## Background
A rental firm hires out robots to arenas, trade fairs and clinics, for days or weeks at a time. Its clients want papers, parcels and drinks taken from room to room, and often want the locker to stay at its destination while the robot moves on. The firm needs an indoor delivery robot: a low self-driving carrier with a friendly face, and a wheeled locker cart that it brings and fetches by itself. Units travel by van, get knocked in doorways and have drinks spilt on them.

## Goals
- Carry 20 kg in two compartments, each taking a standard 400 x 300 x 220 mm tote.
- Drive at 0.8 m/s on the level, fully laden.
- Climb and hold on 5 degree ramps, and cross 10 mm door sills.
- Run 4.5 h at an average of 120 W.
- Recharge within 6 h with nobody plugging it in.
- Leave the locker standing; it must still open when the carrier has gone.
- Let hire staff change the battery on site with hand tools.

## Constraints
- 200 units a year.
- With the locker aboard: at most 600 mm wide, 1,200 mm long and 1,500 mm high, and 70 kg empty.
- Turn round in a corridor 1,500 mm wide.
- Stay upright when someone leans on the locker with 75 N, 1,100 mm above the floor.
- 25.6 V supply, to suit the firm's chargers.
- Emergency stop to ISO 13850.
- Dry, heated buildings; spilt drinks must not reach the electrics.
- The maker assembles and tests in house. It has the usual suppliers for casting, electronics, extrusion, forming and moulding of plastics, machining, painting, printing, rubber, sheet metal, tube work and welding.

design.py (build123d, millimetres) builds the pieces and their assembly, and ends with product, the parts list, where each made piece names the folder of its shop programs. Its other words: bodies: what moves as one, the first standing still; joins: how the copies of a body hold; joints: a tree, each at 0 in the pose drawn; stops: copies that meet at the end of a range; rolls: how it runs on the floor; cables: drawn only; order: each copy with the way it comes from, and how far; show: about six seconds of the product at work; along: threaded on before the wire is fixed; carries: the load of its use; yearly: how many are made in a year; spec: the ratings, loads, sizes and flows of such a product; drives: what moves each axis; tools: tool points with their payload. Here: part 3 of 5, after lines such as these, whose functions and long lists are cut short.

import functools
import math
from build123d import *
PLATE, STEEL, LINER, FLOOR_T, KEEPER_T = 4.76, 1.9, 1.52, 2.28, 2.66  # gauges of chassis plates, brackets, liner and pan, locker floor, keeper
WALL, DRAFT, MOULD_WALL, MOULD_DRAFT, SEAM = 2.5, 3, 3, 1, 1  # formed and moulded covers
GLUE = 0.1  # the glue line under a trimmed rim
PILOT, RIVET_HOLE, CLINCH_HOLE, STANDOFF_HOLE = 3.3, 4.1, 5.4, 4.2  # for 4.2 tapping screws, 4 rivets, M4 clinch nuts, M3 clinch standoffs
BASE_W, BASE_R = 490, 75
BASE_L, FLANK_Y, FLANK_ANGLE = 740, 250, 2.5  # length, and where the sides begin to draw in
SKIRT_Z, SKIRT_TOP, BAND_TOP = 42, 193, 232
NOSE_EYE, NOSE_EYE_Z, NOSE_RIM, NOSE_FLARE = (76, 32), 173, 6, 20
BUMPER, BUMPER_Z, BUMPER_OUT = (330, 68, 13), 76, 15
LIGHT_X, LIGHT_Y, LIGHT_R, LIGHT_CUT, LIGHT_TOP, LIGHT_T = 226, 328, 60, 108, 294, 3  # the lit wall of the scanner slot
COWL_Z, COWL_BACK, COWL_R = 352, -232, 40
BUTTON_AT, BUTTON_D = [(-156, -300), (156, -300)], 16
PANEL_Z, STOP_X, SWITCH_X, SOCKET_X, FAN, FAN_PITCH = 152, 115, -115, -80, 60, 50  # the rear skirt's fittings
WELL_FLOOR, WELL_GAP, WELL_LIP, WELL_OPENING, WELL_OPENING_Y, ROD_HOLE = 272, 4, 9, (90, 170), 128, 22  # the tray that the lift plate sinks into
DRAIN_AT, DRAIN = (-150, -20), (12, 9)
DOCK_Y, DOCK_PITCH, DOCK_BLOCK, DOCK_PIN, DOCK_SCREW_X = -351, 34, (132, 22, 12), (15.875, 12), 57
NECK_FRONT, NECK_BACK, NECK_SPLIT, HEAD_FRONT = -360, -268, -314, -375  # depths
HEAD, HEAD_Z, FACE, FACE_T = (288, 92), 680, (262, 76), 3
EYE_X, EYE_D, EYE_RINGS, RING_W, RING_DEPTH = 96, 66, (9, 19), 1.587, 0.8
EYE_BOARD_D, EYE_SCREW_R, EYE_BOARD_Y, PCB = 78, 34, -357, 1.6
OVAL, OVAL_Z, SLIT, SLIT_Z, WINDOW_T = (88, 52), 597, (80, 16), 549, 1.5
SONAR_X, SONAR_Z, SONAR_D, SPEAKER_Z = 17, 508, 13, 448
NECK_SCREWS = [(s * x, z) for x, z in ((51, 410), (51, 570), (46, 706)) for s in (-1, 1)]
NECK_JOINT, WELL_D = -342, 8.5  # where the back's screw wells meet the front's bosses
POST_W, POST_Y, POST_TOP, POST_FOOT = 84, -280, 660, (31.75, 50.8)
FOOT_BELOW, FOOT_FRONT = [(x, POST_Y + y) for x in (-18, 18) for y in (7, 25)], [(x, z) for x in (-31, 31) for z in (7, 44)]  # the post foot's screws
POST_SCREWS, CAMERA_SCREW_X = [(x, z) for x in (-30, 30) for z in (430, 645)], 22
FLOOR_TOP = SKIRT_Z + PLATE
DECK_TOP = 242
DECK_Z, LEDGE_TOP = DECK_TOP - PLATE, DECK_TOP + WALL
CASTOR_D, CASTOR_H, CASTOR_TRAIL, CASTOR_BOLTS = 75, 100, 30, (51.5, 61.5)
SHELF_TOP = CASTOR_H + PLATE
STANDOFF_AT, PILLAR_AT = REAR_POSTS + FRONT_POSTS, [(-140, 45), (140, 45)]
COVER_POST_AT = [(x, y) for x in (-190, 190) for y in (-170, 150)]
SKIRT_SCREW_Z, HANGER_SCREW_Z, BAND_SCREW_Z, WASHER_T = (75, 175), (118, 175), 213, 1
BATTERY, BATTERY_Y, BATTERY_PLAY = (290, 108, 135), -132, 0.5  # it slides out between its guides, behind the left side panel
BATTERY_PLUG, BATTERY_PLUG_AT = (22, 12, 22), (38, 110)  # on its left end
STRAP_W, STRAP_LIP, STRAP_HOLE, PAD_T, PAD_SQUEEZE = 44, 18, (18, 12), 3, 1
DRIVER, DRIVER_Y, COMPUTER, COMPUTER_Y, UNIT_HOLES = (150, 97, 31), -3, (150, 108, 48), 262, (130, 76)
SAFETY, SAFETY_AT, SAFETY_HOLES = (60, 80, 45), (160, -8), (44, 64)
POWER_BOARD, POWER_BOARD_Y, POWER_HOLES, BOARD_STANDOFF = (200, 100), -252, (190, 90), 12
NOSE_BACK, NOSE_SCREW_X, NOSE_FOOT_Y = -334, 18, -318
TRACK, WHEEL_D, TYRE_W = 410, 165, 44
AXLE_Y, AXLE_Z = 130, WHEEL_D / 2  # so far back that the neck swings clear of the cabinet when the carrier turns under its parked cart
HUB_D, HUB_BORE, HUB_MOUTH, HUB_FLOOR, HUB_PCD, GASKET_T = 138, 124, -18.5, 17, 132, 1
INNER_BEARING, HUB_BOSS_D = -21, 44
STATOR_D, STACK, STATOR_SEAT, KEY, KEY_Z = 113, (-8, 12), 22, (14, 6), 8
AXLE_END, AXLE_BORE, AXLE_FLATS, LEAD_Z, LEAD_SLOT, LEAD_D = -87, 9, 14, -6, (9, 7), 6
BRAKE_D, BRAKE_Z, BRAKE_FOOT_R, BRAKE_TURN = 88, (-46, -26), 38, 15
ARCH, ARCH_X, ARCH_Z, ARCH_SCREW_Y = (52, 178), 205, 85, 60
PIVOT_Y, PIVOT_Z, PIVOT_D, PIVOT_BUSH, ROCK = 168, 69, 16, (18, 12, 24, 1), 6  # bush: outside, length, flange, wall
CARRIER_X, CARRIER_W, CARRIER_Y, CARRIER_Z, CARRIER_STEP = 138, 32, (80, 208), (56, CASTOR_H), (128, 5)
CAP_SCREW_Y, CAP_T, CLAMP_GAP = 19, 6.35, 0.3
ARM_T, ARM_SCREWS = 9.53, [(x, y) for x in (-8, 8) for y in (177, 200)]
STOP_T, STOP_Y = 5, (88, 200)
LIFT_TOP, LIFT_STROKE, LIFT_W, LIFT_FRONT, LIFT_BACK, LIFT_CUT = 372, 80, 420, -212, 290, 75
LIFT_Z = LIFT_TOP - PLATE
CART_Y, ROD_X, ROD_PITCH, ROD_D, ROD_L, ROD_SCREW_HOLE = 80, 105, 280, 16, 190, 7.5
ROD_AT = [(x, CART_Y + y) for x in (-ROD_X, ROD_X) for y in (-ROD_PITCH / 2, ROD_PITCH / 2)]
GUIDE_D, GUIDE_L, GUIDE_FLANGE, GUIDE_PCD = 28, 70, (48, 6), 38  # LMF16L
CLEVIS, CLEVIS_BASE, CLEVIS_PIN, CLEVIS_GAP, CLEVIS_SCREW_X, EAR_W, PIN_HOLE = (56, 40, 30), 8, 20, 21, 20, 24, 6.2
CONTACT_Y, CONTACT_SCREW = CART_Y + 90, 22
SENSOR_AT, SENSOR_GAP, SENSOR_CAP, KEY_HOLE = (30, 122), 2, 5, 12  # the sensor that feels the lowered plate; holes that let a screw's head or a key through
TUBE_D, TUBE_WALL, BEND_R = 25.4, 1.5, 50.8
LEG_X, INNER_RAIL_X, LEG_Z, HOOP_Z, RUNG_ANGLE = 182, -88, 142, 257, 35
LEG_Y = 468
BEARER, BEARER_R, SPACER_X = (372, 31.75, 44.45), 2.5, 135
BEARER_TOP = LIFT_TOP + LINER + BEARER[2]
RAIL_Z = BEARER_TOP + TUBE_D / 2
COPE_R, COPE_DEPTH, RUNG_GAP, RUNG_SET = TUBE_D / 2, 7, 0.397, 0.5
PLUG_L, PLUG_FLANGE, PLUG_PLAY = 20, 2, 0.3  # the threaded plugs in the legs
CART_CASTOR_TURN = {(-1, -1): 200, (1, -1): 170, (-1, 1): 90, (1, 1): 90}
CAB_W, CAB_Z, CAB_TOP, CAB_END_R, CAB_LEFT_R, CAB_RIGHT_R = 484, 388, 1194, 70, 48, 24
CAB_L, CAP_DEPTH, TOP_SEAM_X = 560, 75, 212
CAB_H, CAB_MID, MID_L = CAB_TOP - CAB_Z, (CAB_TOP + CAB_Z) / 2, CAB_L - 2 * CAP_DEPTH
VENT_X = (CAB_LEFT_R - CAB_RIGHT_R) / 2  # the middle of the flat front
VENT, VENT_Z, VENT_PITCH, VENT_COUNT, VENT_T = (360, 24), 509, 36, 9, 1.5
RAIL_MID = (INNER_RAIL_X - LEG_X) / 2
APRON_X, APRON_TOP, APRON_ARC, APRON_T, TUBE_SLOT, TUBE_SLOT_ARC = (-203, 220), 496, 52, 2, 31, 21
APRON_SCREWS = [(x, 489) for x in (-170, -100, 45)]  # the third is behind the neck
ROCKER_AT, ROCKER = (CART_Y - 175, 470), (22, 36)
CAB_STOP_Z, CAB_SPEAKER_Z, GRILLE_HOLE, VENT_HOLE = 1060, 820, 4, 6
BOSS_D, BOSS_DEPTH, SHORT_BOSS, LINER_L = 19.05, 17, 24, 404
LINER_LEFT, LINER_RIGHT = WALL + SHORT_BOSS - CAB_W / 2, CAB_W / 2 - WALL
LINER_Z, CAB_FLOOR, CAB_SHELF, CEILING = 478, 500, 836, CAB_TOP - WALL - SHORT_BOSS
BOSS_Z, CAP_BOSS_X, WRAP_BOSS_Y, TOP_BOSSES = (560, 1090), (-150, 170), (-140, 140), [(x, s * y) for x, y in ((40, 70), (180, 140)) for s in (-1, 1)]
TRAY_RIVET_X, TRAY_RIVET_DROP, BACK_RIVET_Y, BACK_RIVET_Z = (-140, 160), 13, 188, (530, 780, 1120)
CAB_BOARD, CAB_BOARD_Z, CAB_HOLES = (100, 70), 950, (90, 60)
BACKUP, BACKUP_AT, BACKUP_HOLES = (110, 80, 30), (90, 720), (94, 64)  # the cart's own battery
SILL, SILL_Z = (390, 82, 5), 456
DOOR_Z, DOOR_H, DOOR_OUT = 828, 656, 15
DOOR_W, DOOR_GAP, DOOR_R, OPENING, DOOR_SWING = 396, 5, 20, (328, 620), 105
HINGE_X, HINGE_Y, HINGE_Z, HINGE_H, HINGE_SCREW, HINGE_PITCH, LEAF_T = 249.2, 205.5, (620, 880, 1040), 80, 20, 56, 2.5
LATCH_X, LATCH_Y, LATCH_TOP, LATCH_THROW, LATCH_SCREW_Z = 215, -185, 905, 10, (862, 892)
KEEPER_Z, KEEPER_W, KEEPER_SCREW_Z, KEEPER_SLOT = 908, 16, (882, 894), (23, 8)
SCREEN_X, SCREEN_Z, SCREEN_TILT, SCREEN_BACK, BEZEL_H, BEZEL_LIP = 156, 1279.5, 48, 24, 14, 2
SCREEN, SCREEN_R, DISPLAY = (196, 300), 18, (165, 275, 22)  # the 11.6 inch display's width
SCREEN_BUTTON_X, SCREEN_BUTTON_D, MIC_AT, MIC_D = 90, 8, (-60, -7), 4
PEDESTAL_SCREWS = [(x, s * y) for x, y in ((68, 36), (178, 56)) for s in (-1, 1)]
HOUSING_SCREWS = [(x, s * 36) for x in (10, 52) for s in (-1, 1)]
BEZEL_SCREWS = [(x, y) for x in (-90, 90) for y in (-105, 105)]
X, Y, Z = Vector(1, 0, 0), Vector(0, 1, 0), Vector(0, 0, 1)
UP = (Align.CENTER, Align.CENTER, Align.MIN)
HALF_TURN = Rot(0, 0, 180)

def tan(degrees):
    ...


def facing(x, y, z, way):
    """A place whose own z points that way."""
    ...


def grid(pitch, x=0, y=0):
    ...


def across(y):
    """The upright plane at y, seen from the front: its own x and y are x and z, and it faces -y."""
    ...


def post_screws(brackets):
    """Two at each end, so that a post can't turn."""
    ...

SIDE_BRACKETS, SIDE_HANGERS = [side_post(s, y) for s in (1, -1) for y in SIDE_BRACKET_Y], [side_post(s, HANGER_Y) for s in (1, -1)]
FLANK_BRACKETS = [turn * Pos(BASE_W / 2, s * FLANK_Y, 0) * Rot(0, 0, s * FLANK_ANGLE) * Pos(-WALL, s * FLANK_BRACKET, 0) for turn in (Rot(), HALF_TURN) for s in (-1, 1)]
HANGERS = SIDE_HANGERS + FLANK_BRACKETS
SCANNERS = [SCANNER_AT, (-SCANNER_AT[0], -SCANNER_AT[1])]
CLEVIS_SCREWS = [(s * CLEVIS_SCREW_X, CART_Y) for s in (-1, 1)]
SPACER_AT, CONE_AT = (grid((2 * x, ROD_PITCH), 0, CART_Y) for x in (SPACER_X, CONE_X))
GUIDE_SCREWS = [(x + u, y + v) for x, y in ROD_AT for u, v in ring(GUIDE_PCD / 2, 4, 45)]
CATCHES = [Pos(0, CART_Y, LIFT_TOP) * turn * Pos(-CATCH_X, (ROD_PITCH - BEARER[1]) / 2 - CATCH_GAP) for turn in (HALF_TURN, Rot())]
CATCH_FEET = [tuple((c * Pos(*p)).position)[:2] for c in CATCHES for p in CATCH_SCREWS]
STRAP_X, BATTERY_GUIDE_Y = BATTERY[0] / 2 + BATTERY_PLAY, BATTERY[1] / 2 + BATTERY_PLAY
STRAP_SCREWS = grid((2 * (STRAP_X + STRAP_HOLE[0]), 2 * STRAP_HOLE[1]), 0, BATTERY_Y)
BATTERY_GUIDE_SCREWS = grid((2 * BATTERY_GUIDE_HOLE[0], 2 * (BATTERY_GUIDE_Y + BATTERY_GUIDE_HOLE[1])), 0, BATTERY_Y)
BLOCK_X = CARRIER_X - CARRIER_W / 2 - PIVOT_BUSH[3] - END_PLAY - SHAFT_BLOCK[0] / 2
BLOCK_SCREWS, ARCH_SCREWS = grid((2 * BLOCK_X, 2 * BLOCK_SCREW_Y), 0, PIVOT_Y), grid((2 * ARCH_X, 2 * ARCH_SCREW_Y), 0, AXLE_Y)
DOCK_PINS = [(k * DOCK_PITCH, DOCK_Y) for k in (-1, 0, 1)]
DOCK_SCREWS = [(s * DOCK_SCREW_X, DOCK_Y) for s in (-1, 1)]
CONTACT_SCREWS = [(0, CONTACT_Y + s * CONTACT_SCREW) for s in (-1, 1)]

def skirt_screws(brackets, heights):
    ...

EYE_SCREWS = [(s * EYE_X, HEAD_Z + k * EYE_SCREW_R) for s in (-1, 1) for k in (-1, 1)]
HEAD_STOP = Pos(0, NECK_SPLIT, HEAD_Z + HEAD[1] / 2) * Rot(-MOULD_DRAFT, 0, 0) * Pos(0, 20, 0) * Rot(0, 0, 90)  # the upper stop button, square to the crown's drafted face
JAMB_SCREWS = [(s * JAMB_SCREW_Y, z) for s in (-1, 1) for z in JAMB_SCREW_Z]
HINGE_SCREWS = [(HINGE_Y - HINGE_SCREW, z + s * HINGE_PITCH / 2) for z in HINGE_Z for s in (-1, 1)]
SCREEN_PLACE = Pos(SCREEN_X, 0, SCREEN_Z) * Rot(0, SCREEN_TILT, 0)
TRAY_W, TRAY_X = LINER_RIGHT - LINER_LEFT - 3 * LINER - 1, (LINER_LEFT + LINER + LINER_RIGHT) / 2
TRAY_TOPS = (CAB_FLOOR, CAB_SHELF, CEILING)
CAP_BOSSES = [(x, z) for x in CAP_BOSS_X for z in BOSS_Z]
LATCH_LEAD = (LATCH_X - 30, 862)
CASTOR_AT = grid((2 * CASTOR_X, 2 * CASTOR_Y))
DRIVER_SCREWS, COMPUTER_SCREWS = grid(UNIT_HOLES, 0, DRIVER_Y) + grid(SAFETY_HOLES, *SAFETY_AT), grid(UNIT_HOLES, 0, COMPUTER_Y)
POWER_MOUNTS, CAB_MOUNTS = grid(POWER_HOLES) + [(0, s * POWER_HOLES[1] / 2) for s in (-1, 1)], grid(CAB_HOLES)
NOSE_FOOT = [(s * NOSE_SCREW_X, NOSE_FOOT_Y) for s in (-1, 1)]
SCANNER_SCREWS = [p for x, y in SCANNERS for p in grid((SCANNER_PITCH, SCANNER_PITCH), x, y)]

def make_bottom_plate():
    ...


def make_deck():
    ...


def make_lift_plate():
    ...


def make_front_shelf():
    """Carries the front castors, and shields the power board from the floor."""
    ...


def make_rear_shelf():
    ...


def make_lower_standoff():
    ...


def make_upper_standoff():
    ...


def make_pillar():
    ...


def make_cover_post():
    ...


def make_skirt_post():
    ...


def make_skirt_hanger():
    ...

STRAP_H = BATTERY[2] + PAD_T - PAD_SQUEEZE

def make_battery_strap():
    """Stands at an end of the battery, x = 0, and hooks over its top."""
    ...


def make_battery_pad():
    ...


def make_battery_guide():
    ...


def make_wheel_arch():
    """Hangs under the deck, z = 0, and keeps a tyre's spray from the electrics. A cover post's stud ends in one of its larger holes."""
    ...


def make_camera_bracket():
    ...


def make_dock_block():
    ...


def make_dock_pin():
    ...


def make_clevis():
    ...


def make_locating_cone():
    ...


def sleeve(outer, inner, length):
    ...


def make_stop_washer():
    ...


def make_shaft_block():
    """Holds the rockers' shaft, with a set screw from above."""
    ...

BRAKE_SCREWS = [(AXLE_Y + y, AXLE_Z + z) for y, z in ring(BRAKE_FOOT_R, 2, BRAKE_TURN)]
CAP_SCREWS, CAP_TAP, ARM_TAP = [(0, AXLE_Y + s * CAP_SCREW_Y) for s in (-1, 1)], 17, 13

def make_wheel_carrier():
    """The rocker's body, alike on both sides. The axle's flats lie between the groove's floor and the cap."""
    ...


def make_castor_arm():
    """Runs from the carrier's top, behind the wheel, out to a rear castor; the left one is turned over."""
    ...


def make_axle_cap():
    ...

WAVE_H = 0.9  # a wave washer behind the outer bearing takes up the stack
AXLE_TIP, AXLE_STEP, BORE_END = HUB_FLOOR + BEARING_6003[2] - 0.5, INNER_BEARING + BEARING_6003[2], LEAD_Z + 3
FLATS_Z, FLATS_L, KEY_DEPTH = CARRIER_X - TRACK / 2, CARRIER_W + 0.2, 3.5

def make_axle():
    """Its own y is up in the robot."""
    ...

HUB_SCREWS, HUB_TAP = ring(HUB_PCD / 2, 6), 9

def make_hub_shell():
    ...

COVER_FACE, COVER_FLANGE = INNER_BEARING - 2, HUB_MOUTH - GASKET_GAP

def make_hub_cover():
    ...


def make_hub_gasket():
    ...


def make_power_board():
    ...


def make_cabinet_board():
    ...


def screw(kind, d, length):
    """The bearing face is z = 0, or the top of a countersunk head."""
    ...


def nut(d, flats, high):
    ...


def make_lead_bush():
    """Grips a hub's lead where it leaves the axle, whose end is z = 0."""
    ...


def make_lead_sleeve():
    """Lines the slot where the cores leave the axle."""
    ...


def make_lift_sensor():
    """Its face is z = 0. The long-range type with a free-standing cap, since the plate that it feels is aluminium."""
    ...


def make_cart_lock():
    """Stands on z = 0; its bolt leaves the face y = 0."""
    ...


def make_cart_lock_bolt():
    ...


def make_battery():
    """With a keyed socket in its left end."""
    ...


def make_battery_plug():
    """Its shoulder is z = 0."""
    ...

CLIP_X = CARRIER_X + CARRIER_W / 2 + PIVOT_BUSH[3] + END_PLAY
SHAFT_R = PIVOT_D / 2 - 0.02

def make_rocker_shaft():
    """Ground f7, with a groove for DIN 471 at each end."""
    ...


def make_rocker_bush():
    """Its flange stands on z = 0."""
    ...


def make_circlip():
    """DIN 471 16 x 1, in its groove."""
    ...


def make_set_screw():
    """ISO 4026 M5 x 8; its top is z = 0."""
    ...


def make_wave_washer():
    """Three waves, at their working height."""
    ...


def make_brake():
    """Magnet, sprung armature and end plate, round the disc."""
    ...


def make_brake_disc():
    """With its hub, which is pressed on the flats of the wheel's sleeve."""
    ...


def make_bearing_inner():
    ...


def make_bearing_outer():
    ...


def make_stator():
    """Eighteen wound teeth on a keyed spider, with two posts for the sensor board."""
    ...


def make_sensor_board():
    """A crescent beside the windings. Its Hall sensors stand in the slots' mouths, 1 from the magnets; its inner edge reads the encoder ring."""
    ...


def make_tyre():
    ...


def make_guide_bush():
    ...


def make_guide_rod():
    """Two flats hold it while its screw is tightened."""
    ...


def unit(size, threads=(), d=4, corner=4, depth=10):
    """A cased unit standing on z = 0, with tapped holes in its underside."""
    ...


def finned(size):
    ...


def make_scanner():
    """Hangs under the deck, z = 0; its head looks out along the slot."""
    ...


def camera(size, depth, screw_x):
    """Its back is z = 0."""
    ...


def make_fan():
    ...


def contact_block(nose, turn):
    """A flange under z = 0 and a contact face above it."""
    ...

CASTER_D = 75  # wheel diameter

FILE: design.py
CASTER_W = 25  # tread width
CASTER_H = 100  # total height, floor to plate top
CASTER_PL = 77  # plate length
CASTER_PW = 67  # plate width
CASTER_PT = 2.5  # plate thickness
CASTER_HX = 61.5  # bolt holes apart, along the plate's length
CASTER_HY = 51.5  # bolt holes apart, along its width
CASTER_HOLE = 8.2  # bolt hole
CASTER_OFF = 30  # axle behind the swivel axis
CASTER_HUB = 32  # hub length, between the fork's legs
CASTER_AXLE = 8  # axle bolt
CASTER_T = 2.5  # fork sheet thickness
CASTER_RACE = 50  # diameter of the swivel bearing
CASTER_RH = 9  # height of the swivel bearing


def make_caster_plate():
    with BuildPart() as plate:
        with Locations((0, 0, -CASTER_PT / 2)):
            Box(CASTER_PL, CASTER_PW, CASTER_PT)
        fillet(plate.edges().filter_by(Axis.Z), 2.5 * CASTER_PT)
        with GridLocations(CASTER_HX, CASTER_HY, 2, 2):
            Hole(CASTER_HOLE / 2)
        with Locations((0, 0, -CASTER_PT)):  # upper ball race
            Cone(0.36 * CASTER_RACE, 0.46 * CASTER_RACE, 0.45 * CASTER_RH, rotation=(180, 0, 0), align=(Align.CENTER, Align.CENTER, Align.MIN))
        floor = CASTER_PT + CASTER_RH + CASTER_T
        with Locations((0, 0, -floor / 2 - 0.2)):  # king pin, riveted under the fork
            Cylinder(CASTER_AXLE / 2 + 1, floor + 0.4 - CASTER_PT)
        with Locations((0, 0, -floor - 0.2)):
            Cone(0.8 * CASTER_AXLE + 1, 0.6 * CASTER_AXLE, 0.3 * CASTER_AXLE, rotation=(180, 0, 0), align=(Align.CENTER, Align.CENTER, Align.MIN))
        Cylinder(0.8 * CASTER_AXLE, CASTER_PT, mode=Mode.SUBTRACT)  # the pin's head lies sunk in the plate
    return plate.part


def make_caster_fork():
    top, axle = -CASTER_PT - CASTER_RH, CASTER_D / 2 - CASTER_H
    with BuildPart() as fork:
        with BuildSketch(Plane.YZ):  # bent sheet: a crown and two legs
            with Locations((0, top - CASTER_H)):
                RectangleRounded(CASTER_HUB + 2 * CASTER_T, 2 * CASTER_H, 2.5 * CASTER_T)
                RectangleRounded(CASTER_HUB, 2 * CASTER_H - 2 * CASTER_T, 1.5 * CASTER_T, mode=Mode.SUBTRACT)
        extrude(amount=2 * CASTER_D, both=True)
        with BuildSketch(Plane.XZ):  # outline from the side
            with Locations((-CASTER_OFF, axle)):
                Circle(1.3 * CASTER_AXLE)
            with Locations((0, top - CASTER_RH / 2)):
                Rectangle(CASTER_RACE, CASTER_RH)
            make_hull()
        extrude(amount=CASTER_D, both=True, mode=Mode.INTERSECT)
        with Locations((0, 0, top)):  # lower ball race
            Cone(CASTER_RACE / 2, 0.46 * CASTER_RACE, 0.5 * CASTER_RH, align=(Align.CENTER, Align.CENTER, Align.MIN))
        with Locations((0, 0, top)):
            Cylinder(CASTER_AXLE / 2 + 1.1, 3 * CASTER_RH, mode=Mode.SUBTRACT)
        with Locations(Location((-CASTER_OFF, 0, axle), (90, 0, 0))):
            Cylinder(CASTER_AXLE / 2, CASTER_HUB + 2 * CASTER_T + 1.6 * CASTER_AXLE)
        for side in (-1, 1):  # bolt head and nut
            with BuildSketch(Plane((-CASTER_OFF, side * (CASTER_HUB / 2 + CASTER_T), axle), (1, 0, 0), (0, side, 0))):
                RegularPolygon(0.8 * CASTER_AXLE, 6, major_radius=False)
            extrude(amount=0.65 * CASTER_AXLE)
    return fork.part


def make_caster_wheel():
    with BuildPart() as wheel:
        with Locations(Location((-CASTER_OFF, 0, CASTER_D / 2 - CASTER_H), (90, 0, 0))):
            Cylinder(CASTER_D / 2, CASTER_W)
        fillet(wheel.edges().filter_by(GeomType.CIRCLE), 0.16 * CASTER_W)
        for side in (-1, 1):
            with Locations(Location((-CASTER_OFF, side * CASTER_W / 2, CASTER_D / 2 - CASTER_H), (90, 0, 0))):
                Cylinder(0.38 * CASTER_D, 0.06 * CASTER_W, mode=Mode.SUBTRACT)  # the rim lies in from the tread
                Cylinder(0.33 * CASTER_D, 0.6 * CASTER_W, mode=Mode.SUBTRACT)
        with Locations(Location((-CASTER_OFF, 0, CASTER_D / 2 - CASTER_H), (90, 0, 0))):
            Cylinder(0.9 * CASTER_AXLE + 2, CASTER_HUB - 0.4)
            Cylinder(CASTER_AXLE / 2 + 0.1, 2 * CASTER_HUB, mode=Mode.SUBTRACT)
    return wheel.part

ACT_RET = LIFT_Z - FLOOR_TOP - 2 * CLEVIS_PIN - LIFT_STROKE  # pin to pin, drawn in; ordered with this length and stroke, so that its end switches end the lift's travel
ACT_PIN = 6.4  # pin holes
ACT_LUG = 20  # rear eye's width and thickness
ACT_ROD = 20  # rod diameter, also the front eye's thickness
ACT_TUBE = 33  # tube diameter
ACT_MOTOR = 38  # motor diameter plus 4
ACT_OFF = 38  # tube's axis to motor's axis
ACT_CAN = 58  # motor length above the gearbox
ACT_GEAR = 30  # gearbox height


def make_act_housing():
    low = ACT_LUG / 2 + 4  # gearbox's underside
    top = ACT_RET - ACT_ROD / 2 - ACT_PIN / 2 - 4
    with BuildPart() as housing:
        with BuildSketch(Plane.XY.offset(low)):
            with Locations((-ACT_OFF / 2, 0)):
                SlotCenterToCenter(ACT_OFF, ACT_MOTOR + 6)
        extrude(amount=ACT_GEAR)
        fillet(housing.edges().group_by(Axis.Z)[0] + housing.edges().group_by(Axis.Z)[-1], 2.5)
        with BuildSketch(Plane.XY.offset(low + ACT_GEAR * 0.6)):
            with Locations((-ACT_OFF / 2, 0)):
                SlotCenterToCenter(ACT_OFF, ACT_MOTOR + 7)
                SlotCenterToCenter(ACT_OFF, ACT_MOTOR + 5, mode=Mode.SUBTRACT)
        extrude(amount=0.6, mode=Mode.SUBTRACT)  # gearbox joint
        with Locations((0, 0, low / 2 + 1)):
            Box(ACT_LUG, ACT_LUG, low + 2)
        with Locations(Location((0, 0, 0), (90, 0, 0))):
            Cylinder(ACT_LUG / 2, ACT_LUG)
            Cylinder(ACT_PIN / 2, 2 * ACT_LUG, mode=Mode.SUBTRACT)
        with Locations((-ACT_OFF * 0.9, 0, low - 5)):
            Cylinder(5, 12)  # cable gland
            Cylinder(2.5, 30)  # cable, cut short
        with Locations((0, 0, (low + ACT_GEAR + top) / 2)):
            Cylinder(ACT_TUBE / 2, top - low - ACT_GEAR)
        with Locations((-ACT_OFF, 0, low + ACT_GEAR)):
            Cylinder(ACT_MOTOR / 2 - 2, ACT_CAN, align=UP)  # motor
        with Locations((0, 0, top - 7)):
            Cylinder(ACT_TUBE / 2 + 1.5, 14)  # end cap with the wiper
        with Locations((0, 0, low + ACT_GEAR - 2)):
            Cylinder(ACT_ROD / 2 + 0.15, ACT_RET, align=(Align.CENTER, Align.CENTER, Align.MIN), mode=Mode.SUBTRACT)
    return housing.part


def make_act_rod():
    with BuildPart() as rod:
        with Locations((0, 0, ACT_RET + ACT_ROD / 2)):
            Cylinder(ACT_ROD / 2, ACT_RET + ACT_ROD / 2 - ACT_LUG / 2 - 4 - ACT_GEAR, align=(Align.CENTER, Align.CENTER, Align.MAX))
        chamfer(rod.edges().group_by(Axis.Z)[-1], 2)
        with Locations(Location((0, 0, ACT_RET), (90, 0, 0))):
            Cylinder(ACT_PIN / 2, 2 * ACT_ROD, mode=Mode.SUBTRACT)
    return rod.part

ESTOP_D = 22  # threaded body in the hole
ESTOP_COLLAR = 29.5  # collar diameter
ESTOP_COLLAR_H = 11  # collar height
ESTOP_HEAD = 40  # mushroom head diameter
ESTOP_HEAD_H = 19  # head height
ESTOP_RISE = 39  # head's top above the panel, without a key
ESTOP_TRAVEL = 5  # travel to the latch
ESTOP_KEY_D = 0  # lock barrel in the head, 0 for twist release
ESTOP_PANEL = 2  # panel thickness that it is drawn for
ESTOP_MAX_PANEL = 5  # thickest panel
ESTOP_NUT = 29  # fixing ring diameter
ESTOP_NUT_H = 6  # fixing ring height
ESTOP_DEEP = 47  # depth behind the panel's front, without solder tabs
ESTOP_BLOCK_W = 10  # width of one contact block
ESTOP_BLOCK_L = 38  # length of the contact blocks
ESTOP_BLOCKS = 2  # contact blocks side by side
ESTOP_SCREW = 5.5  # head of a terminal screw, turned from behind (0: solder tabs)
ESTOP_TERM_W = 0  # solder tab's width (0: screw terminals)
ESTOP_TERM_T = 0  # solder tab's thickness
ESTOP_TERM_L = 0  # solder tab's length


def make_estop_body():
    with BuildPart() as body:
        Cylinder(ESTOP_COLLAR / 2, ESTOP_COLLAR_H, align=(Align.CENTER, Align.CENTER, Align.MIN))
        fillet(body.edges().group_by(Axis.Z)[-1], 1.2)
        Cylinder(ESTOP_D / 2, ESTOP_MAX_PANEL + ESTOP_NUT_H + 2, rotation=(180, 0, 0), align=(Align.CENTER, Align.CENTER, Align.MIN))
        with Locations((0, 0, ESTOP_COLLAR_H)):
            Cylinder(0.41 * ESTOP_D + 0.15, 2 * ESTOP_TRAVEL + 2, mode=Mode.SUBTRACT)  # the head's stem slides here
    return body.part


def make_estop_head():
    with BuildPart() as head:
        with Locations((0, 0, ESTOP_RISE - ESTOP_HEAD_H / 2)):
            Cylinder(ESTOP_HEAD / 2, ESTOP_HEAD_H)
        fillet(head.edges().group_by(Axis.Z)[-1], 0.5 * ESTOP_HEAD_H)
        fillet(head.edges().group_by(Axis.Z)[0], 1.5)
        with Locations((0, 0, ESTOP_COLLAR_H - 0.8)):
            Cylinder(0.41 * ESTOP_D, ESTOP_RISE - ESTOP_COLLAR_H - 2, align=(Align.CENTER, Align.CENTER, Align.MIN))
        if ESTOP_KEY_D:
            with Locations((0, 0, ESTOP_RISE - 1)):
                Cylinder(ESTOP_KEY_D / 2, 5, align=(Align.CENTER, Align.CENTER, Align.MIN))
            with Locations((0, 0, ESTOP_RISE + 4)):
                Box(2, 0.55 * ESTOP_KEY_D, 6, mode=Mode.SUBTRACT)  # keyway
        else:
            with BuildSketch(Plane.XY.offset(ESTOP_RISE)):  # arrows that show the way to turn
                for a in (0, 120, 240):
                    SlotArc(CenterArc((0, 0), 0.19 * ESTOP_HEAD, a, 60), 0.035 * ESTOP_HEAD)
                    with Locations(Location((0.19 * ESTOP_HEAD * math.cos(math.radians(a)), 0.19 * ESTOP_HEAD * math.sin(math.radians(a)), 0), (0, 0, a + 30))):
                        RegularPolygon(0.07 * ESTOP_HEAD, 3)
            extrude(amount=-0.7, mode=Mode.SUBTRACT)
    return head.part


def make_estop_nut():
    with BuildPart() as nut:
        with Locations((0, 0, -ESTOP_PANEL - ESTOP_NUT_H / 2)):
            Cylinder(ESTOP_NUT / 2, ESTOP_NUT_H)
            with PolarLocations(ESTOP_NUT / 2, 12):
                Cylinder(0.05 * ESTOP_NUT, ESTOP_NUT_H, mode=Mode.SUBTRACT)
            Cylinder(ESTOP_D / 2, ESTOP_NUT_H, mode=Mode.SUBTRACT)
    return nut.part


def make_estop_contacts():
    top = -ESTOP_MAX_PANEL - ESTOP_NUT_H - 2
    with BuildPart() as contacts:
        with Locations((0, 0, top - 3)):
            Box(ESTOP_COLLAR, ESTOP_COLLAR, 6)  # coupling on the body's end
        fillet(contacts.edges().filter_by(Axis.Z), 2)
        with Locations((0, 0, (top - 6 - ESTOP_DEEP) / 2)):
            with GridLocations(ESTOP_BLOCK_W, 0, ESTOP_BLOCKS, 1):
                Box(ESTOP_BLOCK_W - 0.3, ESTOP_BLOCK_L, ESTOP_DEEP + top - 6)
        if ESTOP_SCREW:
            with GridLocations(ESTOP_BLOCK_W, ESTOP_BLOCK_L, ESTOP_BLOCKS, 2):
                with Locations((0, 0, 8 - ESTOP_DEEP)):
                    Box(4.5, 12, 4.5, mode=Mode.SUBTRACT)  # the wire goes in at the block's end
            with GridLocations(ESTOP_BLOCK_W, ESTOP_BLOCK_L - 10, ESTOP_BLOCKS, 2):
                with Locations((0, 0, -ESTOP_DEEP)):
                    Cylinder(ESTOP_SCREW / 2 + 0.5, 6, mode=Mode.SUBTRACT)
                with Locations((0, 0, 2.2 - ESTOP_DEEP)):
                    Cylinder(ESTOP_SCREW / 2, 2.4)  # terminal screw, sunk
                with Locations((0, 0, 1 - ESTOP_DEEP)):
                    Box(ESTOP_SCREW, 1, 1.6, mode=Mode.SUBTRACT)
        else:
            with Locations((0, 0, -ESTOP_DEEP - ESTOP_TERM_L / 2)):
                with GridLocations(ESTOP_BLOCK_W, ESTOP_BLOCK_L - 1.6 * ESTOP_TERM_W, ESTOP_BLOCKS, 2):
                    Box(ESTOP_TERM_W, ESTOP_TERM_T, ESTOP_TERM_L)
    return contacts.part

DRIVE_KEY_B = 6  # width
DRIVE_KEY_H = 6  # height
DRIVE_KEY_L = 14  # length over the round ends
DRIVE_KEY_CHAMFER = 0.3  # chamfer of the long edges


def make_axle_key():
    with BuildPart() as key:
        with BuildSketch():
            SlotOverall(DRIVE_KEY_L, DRIVE_KEY_B)
        extrude(amount=DRIVE_KEY_H)
        chamfer(key.faces().sort_by(Axis.Z)[0].edges() + key.faces().sort_by(Axis.Z)[-1].edges(), DRIVE_KEY_CHAMFER)
    return key.part


# ---------------------------------------------------------------- where each copy stands

TURNS = (Rot(), HALF_TURN)
CART = Pos(0, CART_Y, 0)
RIGHT_LEFT = (1, -1)
HUBS = [Pos(0, AXLE_Y, 0) * turn * Plane((TRACK / 2, 0, AXLE_Z), x_dir=Y, z_dir=X).location for turn in TURNS]
CARRIERS = [Pos(s * CARRIER_X, 0, 0) for s in RIGHT_LEFT]
ARM_TOP = CASTOR_H + ARM_T
STRAPS = [Pos(0, BATTERY_Y, FLOOR_TOP) * turn * Pos(STRAP_X, 0, 0) for turn in TURNS]
BATTERY_SOCKET = Plane((-BATTERY[0] / 2, BATTERY_Y + BATTERY_PLUG_AT[0], FLOOR_TOP + BATTERY_PLUG_AT[1]), x_dir=Y, z_dir=-X).location
SENSOR_TOP = LIFT_Z - LIFT_STROKE - SENSOR_GAP
BASE_CASTORS = [Pos(x, y, CASTOR_H) * Rot(0, 0, -90) for x, y in CASTOR_AT]
CART_CASTORS = [Pos(sx * LEG_X, sy * LEG_Y, LEG_Z - PLUG_FLANGE) * Rot(0, 0, turn) for (sx, sy), turn in CART_CASTOR_TURN.items()]
CLEVISES = [Pos(0, CART_Y, FLOOR_TOP), Pos(0, CART_Y, LIFT_Z) * Rot(180, 0, 0)]
PINS = [(c * Pos(0, 0, CLEVIS_PIN)).position.Z for c in CLEVISES]
FLANKS = [Plane.YZ.offset(x).location for x in (BASE_W / 2 - WALL, -BASE_W / 2)]
REAR = HALF_TURN * across(-BASE_L / 2).location * Pos(0, PANEL_Z)
SCREEN_AT = CART * SCREEN_PLACE
POWER_AT = Pos(0, POWER_BOARD_Y, CASTOR_H + BOARD_STANDOFF)
CAB_BOARD_AT = Pos(0, CART_Y + LINER_L / 2 - LINER + BOARD_STANDOFF, CAB_BOARD_Z) * Rot(-90, 0, 0)
BOARD_MOUNTS = [POWER_AT * Pos(*p) for p in POWER_MOUNTS] + [CAB_BOARD_AT * Pos(*p) for p in CAB_MOUNTS]
EYE_BOARDS = [across(EYE_BOARD_Y + PCB).location * Pos(s * EYE_X, HEAD_Z) for s in (-1, 1)]
CAB_FRONT, CAB_BACK, DOOR_X = CART_Y - CAB_L / 2, CART_Y + CAB_L / 2, CAB_W / 2 + DOOR_GAP
ENDS = [(-1, CAB_FRONT), (1, CAB_BACK)]
BEARERS = [Pos(0, CART_Y + s * ROD_PITCH / 2, BEARER_TOP - BEARER[2] / 2) for s in (-1, 1)]
RUNG_Y = LEG_Y - BEND_R + (BEND_R - RUNG_SET) * math.sin(math.radians(RUNG_ANGLE))
RUNG_Z = RAIL_Z - BEND_R + (BEND_R - RUNG_SET) * math.cos(math.radians(RUNG_ANGLE))
EDGE_SQUEEZE = 0.3
EDGE_STRIP = (270, 30, BUMPER_OUT - WALL + EDGE_SQUEEZE)
CORNER_X = BASE_W / 2 - (BASE_L / 2 - FLANK_Y) * tan(FLANK_ANGLE) - BASE_R * tan(45 - FLANK_ANGLE / 2)
DOMES = [turn * Pos(s * CORNER_X, BASE_R - BASE_L / 2, BUMPER_Z) * Rot(0, 0, s * (45 - FLANK_ANGLE / 2)) * Rot(90, 0, 0) for turn in TURNS for s in (-1, 1)]
LED_BAR, LED_BARS = (260, 10, 3), [turn * p for turn in TURNS for p in (Pos(-25, 9 - LIGHT_Y, LEDGE_TOP), Pos(LIGHT_X - 11, 0, LEDGE_TOP) * Rot(0, 0, 90))]


def level(points, z, way=Z):
    return [facing(x, y, z, way) for x, y in points]


def upright(points, y, way):
    return [facing(x, y, z, way) for x, z in points]


def sideways(points, x, way):
    """Points (y, z) of the cabinet."""
    return [facing(x, CART_Y + y, z, way) for y, z in points]


def door_side(x):
    return Plane.YZ.offset(x).location * Pos(CART_Y, 0)


STOPS, CART_STOP = [REAR * Pos(STOP_X, 0), HEAD_STOP], [facing(0, CAB_BACK, CAB_STOP_Z, Y)]
SMALL_PANEL = [REAR * Pos(SOCKET_X, 0), *level(BUTTON_AT, COWL_Z)]
KEEPER_SCREWS = [(LATCH_Y, z) for z in KEEPER_SCREW_Z]
WRAP_BOSSES = [(y, z) for y in WRAP_BOSS_Y for z in BOSS_Z]
ROOF_BOSSES = [(x, CART_Y + y) for x, y in TOP_BOSSES]

FORMED_SCREWS = skirt_screws(FLANK_BRACKETS, HANGER_SCREW_Z)
PLACES = {
    # Chassis
    "Bottom plate": [Pos(0, 0, SKIRT_Z)], "Deck": [Pos(0, 0, DECK_Z)], "Rear shelf": [Pos(0, 0, CASTOR_H)], "Front shelf": [Pos(0, 0, CASTOR_H)],
    "Lower standoff": level(STANDOFF_AT, FLOOR_TOP), "Upper standoff": level(STANDOFF_AT, SHELF_TOP), "Pillar": level(PILLAR_AT, FLOOR_TOP), "Cover post": level(COVER_POST_AT, LEDGE_TOP),
    "Skirt post": SIDE_BRACKETS, "Skirt hanger": HANGERS,
    "Bottom screw": level(STANDOFF_AT + PILLAR_AT + BLOCK_SCREWS, SKIRT_Z, -Z), "Deck screw": level(STANDOFF_AT + PILLAR_AT, DECK_TOP),
    "Skirt post screw": level(post_screws(SIDE_BRACKETS), SKIRT_Z, -Z) + level(post_screws(SIDE_BRACKETS + HANGERS), DECK_TOP),
    "Castor plate": BASE_CASTORS, "Castor fork": BASE_CASTORS, "Castor wheel": BASE_CASTORS,
    "Castor bolt": [p for x, y in CASTOR_AT for p in level(grid(CASTOR_BOLTS, x, y), CASTOR_H - CASTER_PT, -Z)],
    "Castor nut": [p for x, y in CASTOR_AT for p in level(grid(CASTOR_BOLTS, x, y), ARM_TOP if y > 0 else SHELF_TOP)],
    "Wheel arch": [Pos(s * ARCH_X, AXLE_Y, DECK_Z) for s in RIGHT_LEFT], "Arch screw": level(ARCH_SCREWS, DECK_Z - LINER, -Z),
    # Rockers and drives
    "Rocker shaft": [facing(0, PIVOT_Y, PIVOT_Z, X)], "Shaft block": [Pos(s * BLOCK_X, PIVOT_Y, FLOOR_TOP) for s in RIGHT_LEFT],
    "Shaft set screw": [Pos(s * BLOCK_X, PIVOT_Y, PIVOT_Z + SHAFT_R + 8) for s in RIGHT_LEFT], "Circlip": [facing(s * CLIP_X, PIVOT_Y, PIVOT_Z, s * X) for s in RIGHT_LEFT],
    "Wheel carrier": CARRIERS, "Rocker bush": [c * facing(s * CARRIER_W / 2, PIVOT_Y, PIVOT_Z, s * X) for c in CARRIERS for s in (-1, 1)],
    "Stop washer": [c * Pos(0, y, FLOOR_TOP) for c in CARRIERS for y in STOP_Y],
    "Castor arm": [CARRIERS[0] * Pos(0, 0, CASTOR_H), CARRIERS[1] * Pos(0, 0, ARM_TOP) * Rot(0, 180, 0)], "Arm screw": [c * p for c in CARRIERS for p in level(ARM_SCREWS, ARM_TOP)],
    "Axle cap": [c * Pos(0, AXLE_Y, AXLE_Z + AXLE_FLATS / 2) for c in CARRIERS], "Cap screw": [c * p for c in CARRIERS for p in level(CAP_SCREWS, AXLE_Z + AXLE_FLATS / 2 + CAP_T)],
    "Brake": [h * Rot(0, 0, s * BRAKE_TURN) for s, h in zip(RIGHT_LEFT, HUBS)], "Brake disc": HUBS,
    "Brake screw": [facing(s * (CARRIER_X - CARRIER_W / 2), y, z, -s * X) for s in RIGHT_LEFT for y, z in BRAKE_SCREWS],
    "Axle": HUBS, "Axle key": [h * Plane((0, STATOR_SEAT / 2 - KEY_DEPTH, KEY_Z), x_dir=Z, z_dir=Y).location for h in HUBS], "Stator": HUBS, "Sensor board": HUBS,
    "Wave washer": [h * Pos(0, 0, HUB_FLOOR - WAVE_H) for h in HUBS],
    "Hub shell": HUBS, "Hub cover": HUBS, "Tyre": HUBS, "Hub gasket": [h * Pos(0, 0, COVER_FLANGE) for h in HUBS],
    "Magnet ring": [h * Pos(0, 0, STACK[0]) for h in HUBS], "Encoder ring": [h * Pos(0, 0, AXLE_STEP - 4.5) for h in HUBS],
    "Bearing inner ring": [h * Pos(0, 0, z) for h in HUBS for z in (INNER_BEARING, HUB_FLOOR)], "Bearing outer ring": [h * Pos(0, 0, z) for h in HUBS for z in (INNER_BEARING, HUB_FLOOR)],
    "Lead bush": [h * Pos(0, 0, AXLE_END) for h in HUBS], "Lead sleeve": HUBS, "Hub screw": [h * p for h in HUBS for p in level(HUB_SCREWS, COVER_FACE, -Z)],
    # Lift
    "Clevis": CLEVISES, "Clevis screw": level(CLEVIS_SCREWS, SKIRT_Z, -Z) + level(CLEVIS_SCREWS, LIFT_TOP),
    "Clevis bolt": [facing(0, CART_Y + CLEVIS[1] / 2, z, Y) for z in PINS], "Clevis nut": [facing(0, CART_Y - CLEVIS[1] / 2, z, -Y) for z in PINS],
    "Lift actuator": [Pos(0, CART_Y, PINS[0])], "Actuator rod": [Pos(0, CART_Y, PINS[1] - ACT_RET)],
    "Guide bush": level(ROD_AT, DECK_TOP), "Guide screw": level(GUIDE_SCREWS, DECK_TOP + GUIDE_FLANGE[1]), "Guide rod": level(ROD_AT, LIFT_Z),
    "Lift plate": [Pos(0, 0, LIFT_Z)], "Rod screw": level(ROD_AT, LIFT_TOP), "Locating cone": level(CONE_AT, LIFT_TOP), "Cone screw": level(CONE_AT, LIFT_Z, -Z),
    "Cart lock": CATCHES, "Cart lock bolt": CATCHES, "Lock screw": level(CATCH_FEET, LIFT_Z, -Z),
    "Spring contacts": [Pos(0, CONTACT_Y, LIFT_Z)], "Contact screw": level(CONTACT_SCREWS, LIFT_Z - 12, -Z), "Lift sensor": level([SENSOR_AT], SENSOR_TOP),
    # Electrics of the base
    "Battery": [Pos(0, BATTERY_Y, FLOOR_TOP)], "Battery plug": [BATTERY_SOCKET], "Battery guide": [Pos(0, BATTERY_Y, FLOOR_TOP) * turn * Pos(0, BATTERY_GUIDE_Y, 0) for turn in TURNS],
    "Battery strap": STRAPS, "Battery pad": [s * Pos(-STRAP_LIP / 2 - 3, 0, STRAP_H - PAD_T) for s in STRAPS],
    "Strap screw": level(STRAP_SCREWS, FLOOR_TOP + STEEL) + level(BATTERY_GUIDE_SCREWS, FLOOR_TOP + LINER),
    "Motor driver": [Pos(0, DRIVER_Y, FLOOR_TOP)], "Safety relay": [Pos(*SAFETY_AT, FLOOR_TOP)], "Driver screw": level(DRIVER_SCREWS, SKIRT_Z, -Z),
    "Computer": [Pos(0, COMPUTER_Y, SHELF_TOP)], "Computer screw": level(COMPUTER_SCREWS, CASTOR_H, -Z),
    "Power board": [POWER_AT], "Cabinet board": [CAB_BOARD_AT],
    "Board standoff": [p * Pos(0, 0, -BOARD_STANDOFF) for p in BOARD_MOUNTS], "Board screw": [p * Pos(0, 0, PCB) for p in BOARD_MOUNTS],
    "Scanner": level(SCANNERS, DECK_Z), "Scanner screw": level(SCANNER_SCREWS, DECK_TOP),
    "Camera bracket": [Pos(0, NOSE_BACK, SHELF_TOP)], "Nose camera": [across(NOSE_BACK).location * Pos(0, NOSE_EYE_Z)],
    "Camera screw": upright([(x, NOSE_EYE_Z) for x, _ in NOSE_FOOT], NOSE_BACK + STEEL, Y) + level(NOSE_FOOT, SHELF_TOP + STEEL) + upright([(s * CAMERA_SCREW_X, OVAL_Z) for s in (-1, 1)], POST_Y, Y),
    "Dock block": [Pos(0, DOCK_Y, SKIRT_Z)], "Dock pin": level(DOCK_PINS, SKIRT_Z - DOCK_BLOCK[2]), "Dock nut": level(DOCK_PINS, SKIRT_Z), "Dock screw": level(DOCK_SCREWS, SKIRT_Z - DOCK_BLOCK[2], -Z),
    "Fan": [REAR * Pos(0, 0, -WALL - 15)], "Fan screw": [REAR * Pos(x, y) for x, y in grid((FAN_PITCH, FAN_PITCH))],
    "Stop button": STOPS, "Stop button head": STOPS, "Stop button nut": [p * Pos(0, 0, ESTOP_PANEL - wall) for p, wall in zip(STOPS, (WALL, MOULD_WALL))], "Stop button contacts": STOPS,
    "Main switch": [REAR * Pos(SWITCH_X, 0)], "Switch nut": [REAR * Pos(SWITCH_X, 0), facing(*SENSOR_AT, DECK_TOP, Z), facing(*SENSOR_AT, DECK_Z, -Z)], "Charging socket": SMALL_PANEL[:1], "Push button": SMALL_PANEL[1:],
    "Panel nut": [p * Pos(0, 0, -WALL) * Rot(180, 0, 0) for p in SMALL_PANEL], "LED bar": LED_BARS,
    "Bumper strip": [turn * across(EDGE_SQUEEZE - BASE_L / 2).location * Pos(0, BUMPER_Z) for turn in TURNS],
    # Covers of the base
    "Front skirt": [Pos()], "Rear skirt": [HALF_TURN], "Side panel": FLANKS, "Side band": FLANKS, "End band": list(TURNS),
    "Skirt washer": FORMED_SCREWS,  # the formed skirts' wall varies
    "Skirt screw": skirt_screws(SIDE_BRACKETS, SKIRT_SCREW_Z) + skirt_screws(SIDE_HANGERS, HANGER_SCREW_Z) + skirt_screws(SIDE_BRACKETS + HANGERS, [BAND_SCREW_Z]) + [p * Pos(0, 0, WASHER_T) for p in FORMED_SCREWS],
    "Bumper": [turn * across(BUMPER[2] - BUMPER_OUT - BASE_L / 2).location * Pos(0, BUMPER_Z) for turn in TURNS],
    "Corner bumper": DOMES,
    "Ledge": [Pos()], "Light band": [turn * Pos(0, 0, LEDGE_TOP) for turn in TURNS], "Soffit": [Pos(0, 0, LIGHT_TOP)], "Top cover": [Pos()],
    "Well tray": [Pos()], "Drain tube": [Pos(*DRAIN_AT, SKIRT_Z)], "Cover screw": level(COVER_POST_AT, WELL_FLOOR),
    # Neck
    "Neck post": [Pos(0, POST_Y, 0)], "Post foot": [Pos(0, POST_Y, DECK_TOP)], "Foot screw": level(FOOT_BELOW, DECK_Z, -Z), "Edge trim": [Pos(0, 0, DECK_Z)],
    "Post screw": upright([(x, DECK_TOP + z) for x, z in FOOT_FRONT], POST_Y - STEEL, -Y), "Post nut": upright(POST_SCREWS, POST_Y - STEEL, -Y), "Neck back": [Pos()], "Neck front": [Pos()],
    "Neck back screw": upright(POST_SCREWS, NECK_BACK, Y), "Neck screw": upright(NECK_SCREWS, NECK_JOINT + MOULD_WALL, Y),
    "Face panel": [across(HEAD_FRONT + FACE_T).location * Pos(0, HEAD_Z)], "Eye lens": [across(HEAD_FRONT + FACE_T).location * Pos(s * EYE_X, HEAD_Z) for s in (-1, 1)],
    "Eye board": EYE_BOARDS, "Eye screw": upright(EYE_SCREWS, EYE_BOARD_Y + PCB, Y),
    "Oval window": [across(NECK_FRONT + WINDOW_T).location * Pos(0, OVAL_Z)], "Slit window": [across(NECK_FRONT + WINDOW_T).location * Pos(0, SLIT_Z)],
    "Depth camera": [across(POST_Y - STEEL).location * Pos(0, OVAL_Z)], "Face camera": [across(HEAD_FRONT + FACE_T + MOULD_WALL + 14).location * Pos(0, HEAD_Z)],
    "Range sensor": [across(NECK_FRONT + MOULD_WALL + 12).location * Pos(0, SLIT_Z)], "Ultrasonic sensor": [across(NECK_FRONT + MOULD_WALL).location * Pos(0, SONAR_Z)],
    "Speaker": [facing(0, NECK_FRONT + MOULD_WALL, SPEAKER_Z, -Y), facing(0, CAB_BACK - WALL, CAB_SPEAKER_Z, Y)],
}
CART_PLACES = {
    "Outer rail": [Pos(-LEG_X, 0, 0)], "Inner rail": [Pos(INNER_RAIL_X, 0, 0)], "Hoop": [Pos(0, s * LEG_Y, 0) for s in (-1, 1)],
    "Rung": [Pos(RAIL_MID, s * RUNG_Y, RUNG_Z) * Rot(s * (90 - RUNG_ANGLE), 0, 0) for s in (-1, 1)],
    "Bearer": BEARERS, "Bearer plug": [b * turn * Plane.YZ.offset(BEARER[0] / 2).location for b in BEARERS for turn in TURNS],
    "Leg plug": [c * Pos(0, 0, PLUG_FLANGE) for c in CART_CASTORS], "Cart castor stem": CART_CASTORS,
    "Belly pan": [Pos(0, CART_Y, LIFT_TOP) * Rot(0, 180, 0)], "Floor spacer": level(SPACER_AT, BEARER_TOP), "Spacer screw": level(SPACER_AT, BEARER_TOP - TUBE_WALL, -Z), "Floor screw": level(SPACER_AT, CAB_FLOOR),
    "Contact pad": [Pos(0, CONTACT_Y, LIFT_TOP + LINER) * Rot(180, 0, 0)], "Pad screw": level([(s * CONTACT_SCREW, CONTACT_Y) for s in (-1, 1)], LIFT_TOP, -Z),
    "Floor tray": [Pos(TRAY_X, CART_Y, CAB_FLOOR)], "Shelf": [Pos(TRAY_X, CART_Y, CAB_SHELF)], "Ceiling": [Pos(TRAY_X, CART_Y, CEILING)],
    "Front wall": [CART], "Rear wall": [CART], "Back wall": [door_side(LINER_LEFT)],
    "Rivet": [p for s in (-1, 1) for p in upright([(x, z - TRAY_RIVET_DROP) for x in TRAY_RIVET_X for z in TRAY_TOPS[1:]], CART_Y + s * LINER_L / 2, s * Y)]
    + sideways([(s * BACK_RIVET_Y, z) for s in (-1, 1) for z in BACK_RIVET_Z], LINER_LEFT, -X),
    "Floor rivet": [p for s in (-1, 1) for p in upright([(x, CAB_FLOOR - TRAY_RIVET_DROP) for x in TRAY_RIVET_X], CART_Y + s * LINER_L / 2, s * Y)],
    "Frame nut": sideways(JAMB_SCREWS + HINGE_SCREWS, LINER_RIGHT - LINER, -X),
    "Front cap": [Pos(0, CART_Y - MID_L / 2, CAB_MID) * Rot(90, 0, 0)], "Rear cap": [Pos(0, CART_Y + MID_L / 2, CAB_MID) * Rot(-90, 0, 0)], "Wrap": [CART], "Door frame": [CART],
    "Long boss": [p for s in (-1, 1) for p in upright(CAP_BOSSES, CART_Y + s * LINER_L / 2, -s * Y)],
    "Short boss": sideways(WRAP_BOSSES, LINER_LEFT, X) + level(ROOF_BOSSES, CEILING, -Z) + [p for s, y in ENDS for p in upright(APRON_SCREWS, y - s * WALL, s * Y)],
    "Shell screw": [p for s in (-1, 1) for p in upright(CAP_BOSSES, CART_Y + s * (LINER_L / 2 - LINER), -s * Y)] + sideways(WRAP_BOSSES, LINER_LEFT + LINER, X) + level(ROOF_BOSSES, CEILING - LINER, -Z),
    "Front apron": [Pos(0, CAB_FRONT, 0)], "Rear apron": [Pos(0, CAB_BACK, 0) * HALF_TURN], "Apron screw": [p for s, y in ENDS for p in upright(APRON_SCREWS, y + s * APRON_T, s * Y)],
    "Vent strip": [across(CAB_FRONT).location * Pos(VENT_X, VENT_Z)], "Cabinet switch": [Plane((-CAB_W / 2, *ROCKER_AT), x_dir=Y, z_dir=-X).location],
    "Cart stop button": CART_STOP, "Cart stop button head": CART_STOP, "Cart stop button nut": [p * Pos(0, 0, ESTOP_PANEL - WALL) for p in CART_STOP], "Cart stop button contacts": CART_STOP,
    "Jamb screw": sideways(JAMB_SCREWS, CAB_W / 2, X), "Sill": [door_side(CAB_W / 2) * Pos(0, SILL_Z)],
    "Frame hinge": [Pos(HINGE_X, CART_Y + HINGE_Y, z) for z in HINGE_Z], "Frame hinge screw": sideways(HINGE_SCREWS, CAB_W / 2 + LEAF_T, X),
    "Latch": [Pos(LATCH_X, CART_Y + LATCH_Y, LATCH_TOP)], "Latch screw": upright([(LATCH_X, z) for z in LATCH_SCREW_Z], CART_Y - LINER_L / 2, -Y),
    "Grommet": upright([LATCH_LEAD], CART_Y - LINER_L / 2, Y),
    "Cart battery": [Pos(BACKUP_AT[0], CART_Y + LINER_L / 2, BACKUP_AT[1]) * Rot(-90, 0, 0)], "Cart battery screw": upright(grid(BACKUP_HOLES, *BACKUP_AT), CART_Y + LINER_L / 2 - LINER, -Y),
    "Pedestal": [Pos(0, CART_Y, CAB_TOP)], "Pedestal screw": level([(x, CART_Y + y) for x, y in PEDESTAL_SCREWS], CAB_TOP - WALL, -Z),
    "Screen housing": [SCREEN_AT], "Housing screw": [SCREEN_AT * Pos(x, y, MOULD_WALL - SCREEN_BACK) for x, y in HOUSING_SCREWS],
    "Housing nut": [SCREEN_AT * p for p in level(HOUSING_SCREWS, -SCREEN_BACK - WALL, -Z)],
    "Display": [SCREEN_AT * Pos(0, 0, BEZEL_H - BEZEL_LIP - DISPLAY[2])], "Screen bezel": [SCREEN_AT], "Bezel screw": [SCREEN_AT * p for p in level(BEZEL_SCREWS, -MOULD_WALL, -Z)],
    "Screen button": [SCREEN_AT * Pos(SCREEN_BUTTON_X, 0, BEZEL_H)],
}
DOOR_PLACES = {
    "Door panel": [door_side(DOOR_X) * Pos(0, DOOR_Z)], "Door skin": [door_side(DOOR_X + LINER + GLUE) * Pos(0, DOOR_Z)], "Door gasket": [door_side(CAB_W / 2 - 2) * Pos(0, DOOR_Z)],
    "Door nut": sideways(HINGE_SCREWS + KEEPER_SCREWS, DOOR_X + LINER, X), "Door hinge": CART_PLACES["Frame hinge"], "Door hinge screw": sideways(HINGE_SCREWS, CAB_W / 2 + LEAF_T, -X),
    "Keeper": [Pos(DOOR_X, CART_Y + LATCH_Y, KEEPER_Z)], "Keeper screw": sideways(KEEPER_SCREWS, DOOR_X - KEEPER_T, -X),
}
PLACES |= CART_PLACES | DOOR_PLACES | {"Cart castor fork": CART_CASTORS, "Cart castor wheel": CART_CASTORS, "Cart castor brake": CART_CASTORS[::2], "Latch bolt": CART_PLACES["Latch"]}

# Machine screws in tapped metal go in with medium thread-locker.
SCREWS = {
    "Bottom screw": ("ISO10642", 5, 16), "Deck screw": ("ISO10642", 5, 16), "Skirt post screw": ("ISO10642", 4, 16), "Castor bolt": ("ISO7380", 8, 25), "Arch screw": ("ISO7380", 4, 6),
    "Arm screw": ("ISO4762", 5, 20), "Brake screw": ("ISO4762", 4, 40), "Rod screw": ("ISO7380", 6, 20), "Lock screw": ("ISO7380", 4, 12), "Cart battery screw": ("ISO7380", 4, 8),
    "Cap screw": ("ISO4762", 6, 20), "Hub screw": ("ISO7380", 3, 12), "Clevis screw": ("ISO10642", 5, 12), "Clevis bolt": ("ISO4762", 6, 50),
    "Guide screw": ("ISO4762", 4, 12), "Cone screw": ("ISO7380", 6, 12), "Contact screw": ("ISO7380", 4, 16), "Strap screw": ("ISO7380", 4, 6),
    "Driver screw": ("ISO10642", 4, 12), "Computer screw": ("ISO7380", 4, 12), "Board screw": ("ISO7380", 3, 8), "Scanner screw": ("ISO10642", 3, 12),
    "Camera screw": ("ISO7380", 4, 8), "Dock screw": ("ISO7380", 4, 16), "Fan screw": ("TAPPING", 4.2, 16), "Skirt screw": ("ISO7380", 4, 12), "Cover screw": ("ISO7380", 5, 12),
    "Foot screw": ("ISO7380", 5, 16), "Post screw": ("ISO7380", 5, 12), "Neck back screw": ("ISO7380", 4, 16), "Neck screw": ("TAPPING", 4.2, 16), "Eye screw": ("TAPPING", 2.9, 9.5),
    "Spacer screw": ("ISO7380", 6, 16), "Floor screw": ("ISO7380", 6, 16), "Pad screw": ("ISO7380", 4, 8), "Shell screw": ("TAPPING", 4.2, 16), "Apron screw": ("TAPPING", 4.2, 19),
    "Jamb screw": ("ISO7380", 4, 6), "Frame hinge screw": ("ISO10642", 4, 10), "Latch screw": ("ISO7380", 4, 8),
    "Pedestal screw": ("TAPPING", 4.2, 16), "Housing screw": ("ISO7380", 4, 12), "Bezel screw": ("TAPPING", 4.2, 13), "Door hinge screw": ("ISO10642", 4, 8), "Keeper screw": ("ISO7380", 4, 8),
}


def copies(name, piece=None):
    piece = piece or screw(*SCREWS[name])
    return [place * piece for place in PLACES[name]]


if __name__ == "__main__":
    assembly = Compound(children=[
        *copies("Bottom plate", make_bottom_plate()),  # Bottom plate
        *copies("Deck", make_deck()),  # Deck
        *copies("Rear shelf", make_rear_shelf()),  # Rear shelf
        *copies("Front shelf", make_front_shelf()),  # Front shelf
        *copies("Lower standoff", make_lower_standoff()),  # Lower standoff
        *copies("Upper standoff", make_upper_standoff()),  # Upper standoff
        *copies("Pillar", make_pillar()),  # Pillar
        *copies("Cover post", make_cover_post()),  # Cover post
        *copies("Skirt post", make_skirt_post()),  # Skirt post
        *copies("Skirt hanger", make_skirt_hanger()),  # Skirt hanger
        *copies("Bottom screw"),  # Bottom screw
        *copies("Deck screw"),  # Deck screw
        *copies("Skirt post screw"),  # Skirt post screw
        *copies("Castor plate", make_caster_plate()),  # Castor plate
        *copies("Castor fork", make_caster_fork()),  # Castor fork
        *copies("Castor wheel", make_caster_wheel()),  # Castor wheel
        *copies("Castor bolt"),  # Castor bolt
        *copies("Castor nut", nut(8, 13, 9.2)),  # Castor nut
        *copies("Wheel arch", make_wheel_arch()),  # Wheel arch
        *copies("Arch screw"),  # Arch screw
        *copies("Rocker shaft", make_rocker_shaft()),  # Rocker shaft
        *copies("Shaft block", make_shaft_block()),  # Shaft block
        *copies("Shaft set screw", make_set_screw()),  # Shaft set screw
        *copies("Circlip", make_circlip()),  # Circlip
        *copies("Wheel carrier", make_wheel_carrier()),  # Wheel carrier
        *copies("Rocker bush", make_rocker_bush()),  # Rocker bush
        *copies("Castor arm", make_castor_arm()),  # Castor arm
        *copies("Arm screw"),  # Arm screw
        *copies("Stop washer", make_stop_washer()),  # Stop washer
        *copies("Axle cap", make_axle_cap()),  # Axle cap
        *copies("Cap screw"),  # Cap screw
        *copies("Brake", make_brake()),  # Brake
        *copies("Brake disc", make_brake_disc()),  # Brake disc
        *copies("Brake screw"),  # Brake screw
        *copies("Axle", make_axle()),  # Axle
        *copies("Axle key", make_axle_key()),  # Axle key
        *copies("Stator", make_stator()),  # Stator
        *copies("Sensor board", make_sensor_board()),  # Sensor board
        *copies("Wave washer", make_wave_washer()),  # Wave washer
        *copies("Hub shell", make_hub_shell()),  # Hub shell
        *copies("Hub cover", make_hub_cover()),  # Hub cover
        *copies("Tyre", make_tyre()),  # Tyre
        *copies("Hub gasket", make_hub_gasket()),  # Hub gasket
        *copies("Magnet ring", sleeve(HUB_BORE - 0.05, STATOR_D + 1, STACK[1] - STACK[0])),  # Magnet ring
        *copies("Encoder ring", sleeve(52, HUB_BOSS_D + 0.05, 4)),  # Encoder ring
        *copies("Bearing inner ring", make_bearing_inner()),  # Bearing inner ring
        *copies("Bearing outer ring", make_bearing_outer()),  # Bearing outer ring
        *copies("Lead bush", make_lead_bush()),  # Lead bush
        *copies("Lead sleeve", make_lead_sleeve()),  # Lead sleeve
        *copies("Hub screw"),  # Hub screw
        *copies("Clevis", make_clevis()),  # Clevis
        *copies("Clevis screw"),  # Clevis screw
        *copies("Clevis bolt"),  # Clevis bolt
        *copies("Clevis nut", nut(6, 10, 7)),  # Clevis nut
        *copies("Lift actuator", make_act_housing()),  # Lift actuator
        *copies("Actuator rod", make_act_rod()),  # Actuator rod
        *copies("Guide bush", make_guide_bush()),  # Guide bush
        *copies("Guide screw"),  # Guide screw
        *copies("Guide rod", make_guide_rod()),  # Guide rod
        *copies("Lift plate", make_lift_plate()),  # Lift plate
        *copies("Rod screw"),  # Rod screw
        *copies("Locating cone", make_locating_cone()),  # Locating cone
        *copies("Cone screw"),  # Cone screw
        *copies("Cart lock", make_cart_lock()),  # Cart lock
        *copies("Cart lock bolt", make_cart_lock_bolt()),  # Cart lock bolt
        *copies("Lock screw"),  # Lock screw
        *copies("Spring contacts", contact_block(PLATE, turn=False)),  # Spring contacts
        *copies("Contact screw"),  # Contact screw
        *copies("Lift sensor", make_lift_sensor()),  # Lift sensor
        *copies("Battery pad", make_battery_pad()),  # Battery pad
        *copies("Battery", make_battery()),  # Battery
        *copies("Battery plug", make_battery_plug()),  # Battery plug
        *copies("Battery guide", make_battery_guide()),  # Battery guide
        *copies("Battery strap", make_battery_strap()),  # Battery strap
        *copies("Strap screw"),  # Strap screw
        *copies("Motor driver", finned(DRIVER)),  # Motor driver
        *copies("Safety relay", unit(SAFETY, grid(SAFETY_HOLES))),  # Safety relay
        *copies("Driver screw"),  # Driver screw
        *copies("Computer", finned(COMPUTER)),  # Computer
        *copies("Computer screw"),  # Computer screw
        *copies("Power board", make_power_board()),  # Power board
        *copies("Cabinet board", make_cabinet_board()),  # Cabinet board
        *copies("Board standoff", sleeve(STANDOFF_HOLE, 3, BOARD_STANDOFF)),  # Board standoff
        *copies("Board screw"),  # Board screw
        *copies("Scanner", make_scanner()),  # Scanner
        *copies("Scanner screw"),  # Scanner screw
        *copies("Camera bracket", make_camera_bracket()),  # Camera bracket
        *copies("Nose camera", camera(NOSE_EYE, 34, NOSE_SCREW_X)),  # Nose camera
        *copies("Camera screw"),  # Camera screw
        *copies("Dock block", make_dock_block()),  # Dock block
        *copies("Dock pin", make_dock_pin()),  # Dock pin
        *copies("Dock nut", nut(6, 10, 7)),  # Dock nut
        *copies("Dock screw"),  # Dock screw
        *copies("Fan", make_fan()),  # Fan
        *copies("Fan screw"),  # Fan screw
        *copies("Stop button", make_estop_body()),  # Stop button
        *copies("Stop button head", make_estop_head()),  # Stop button head
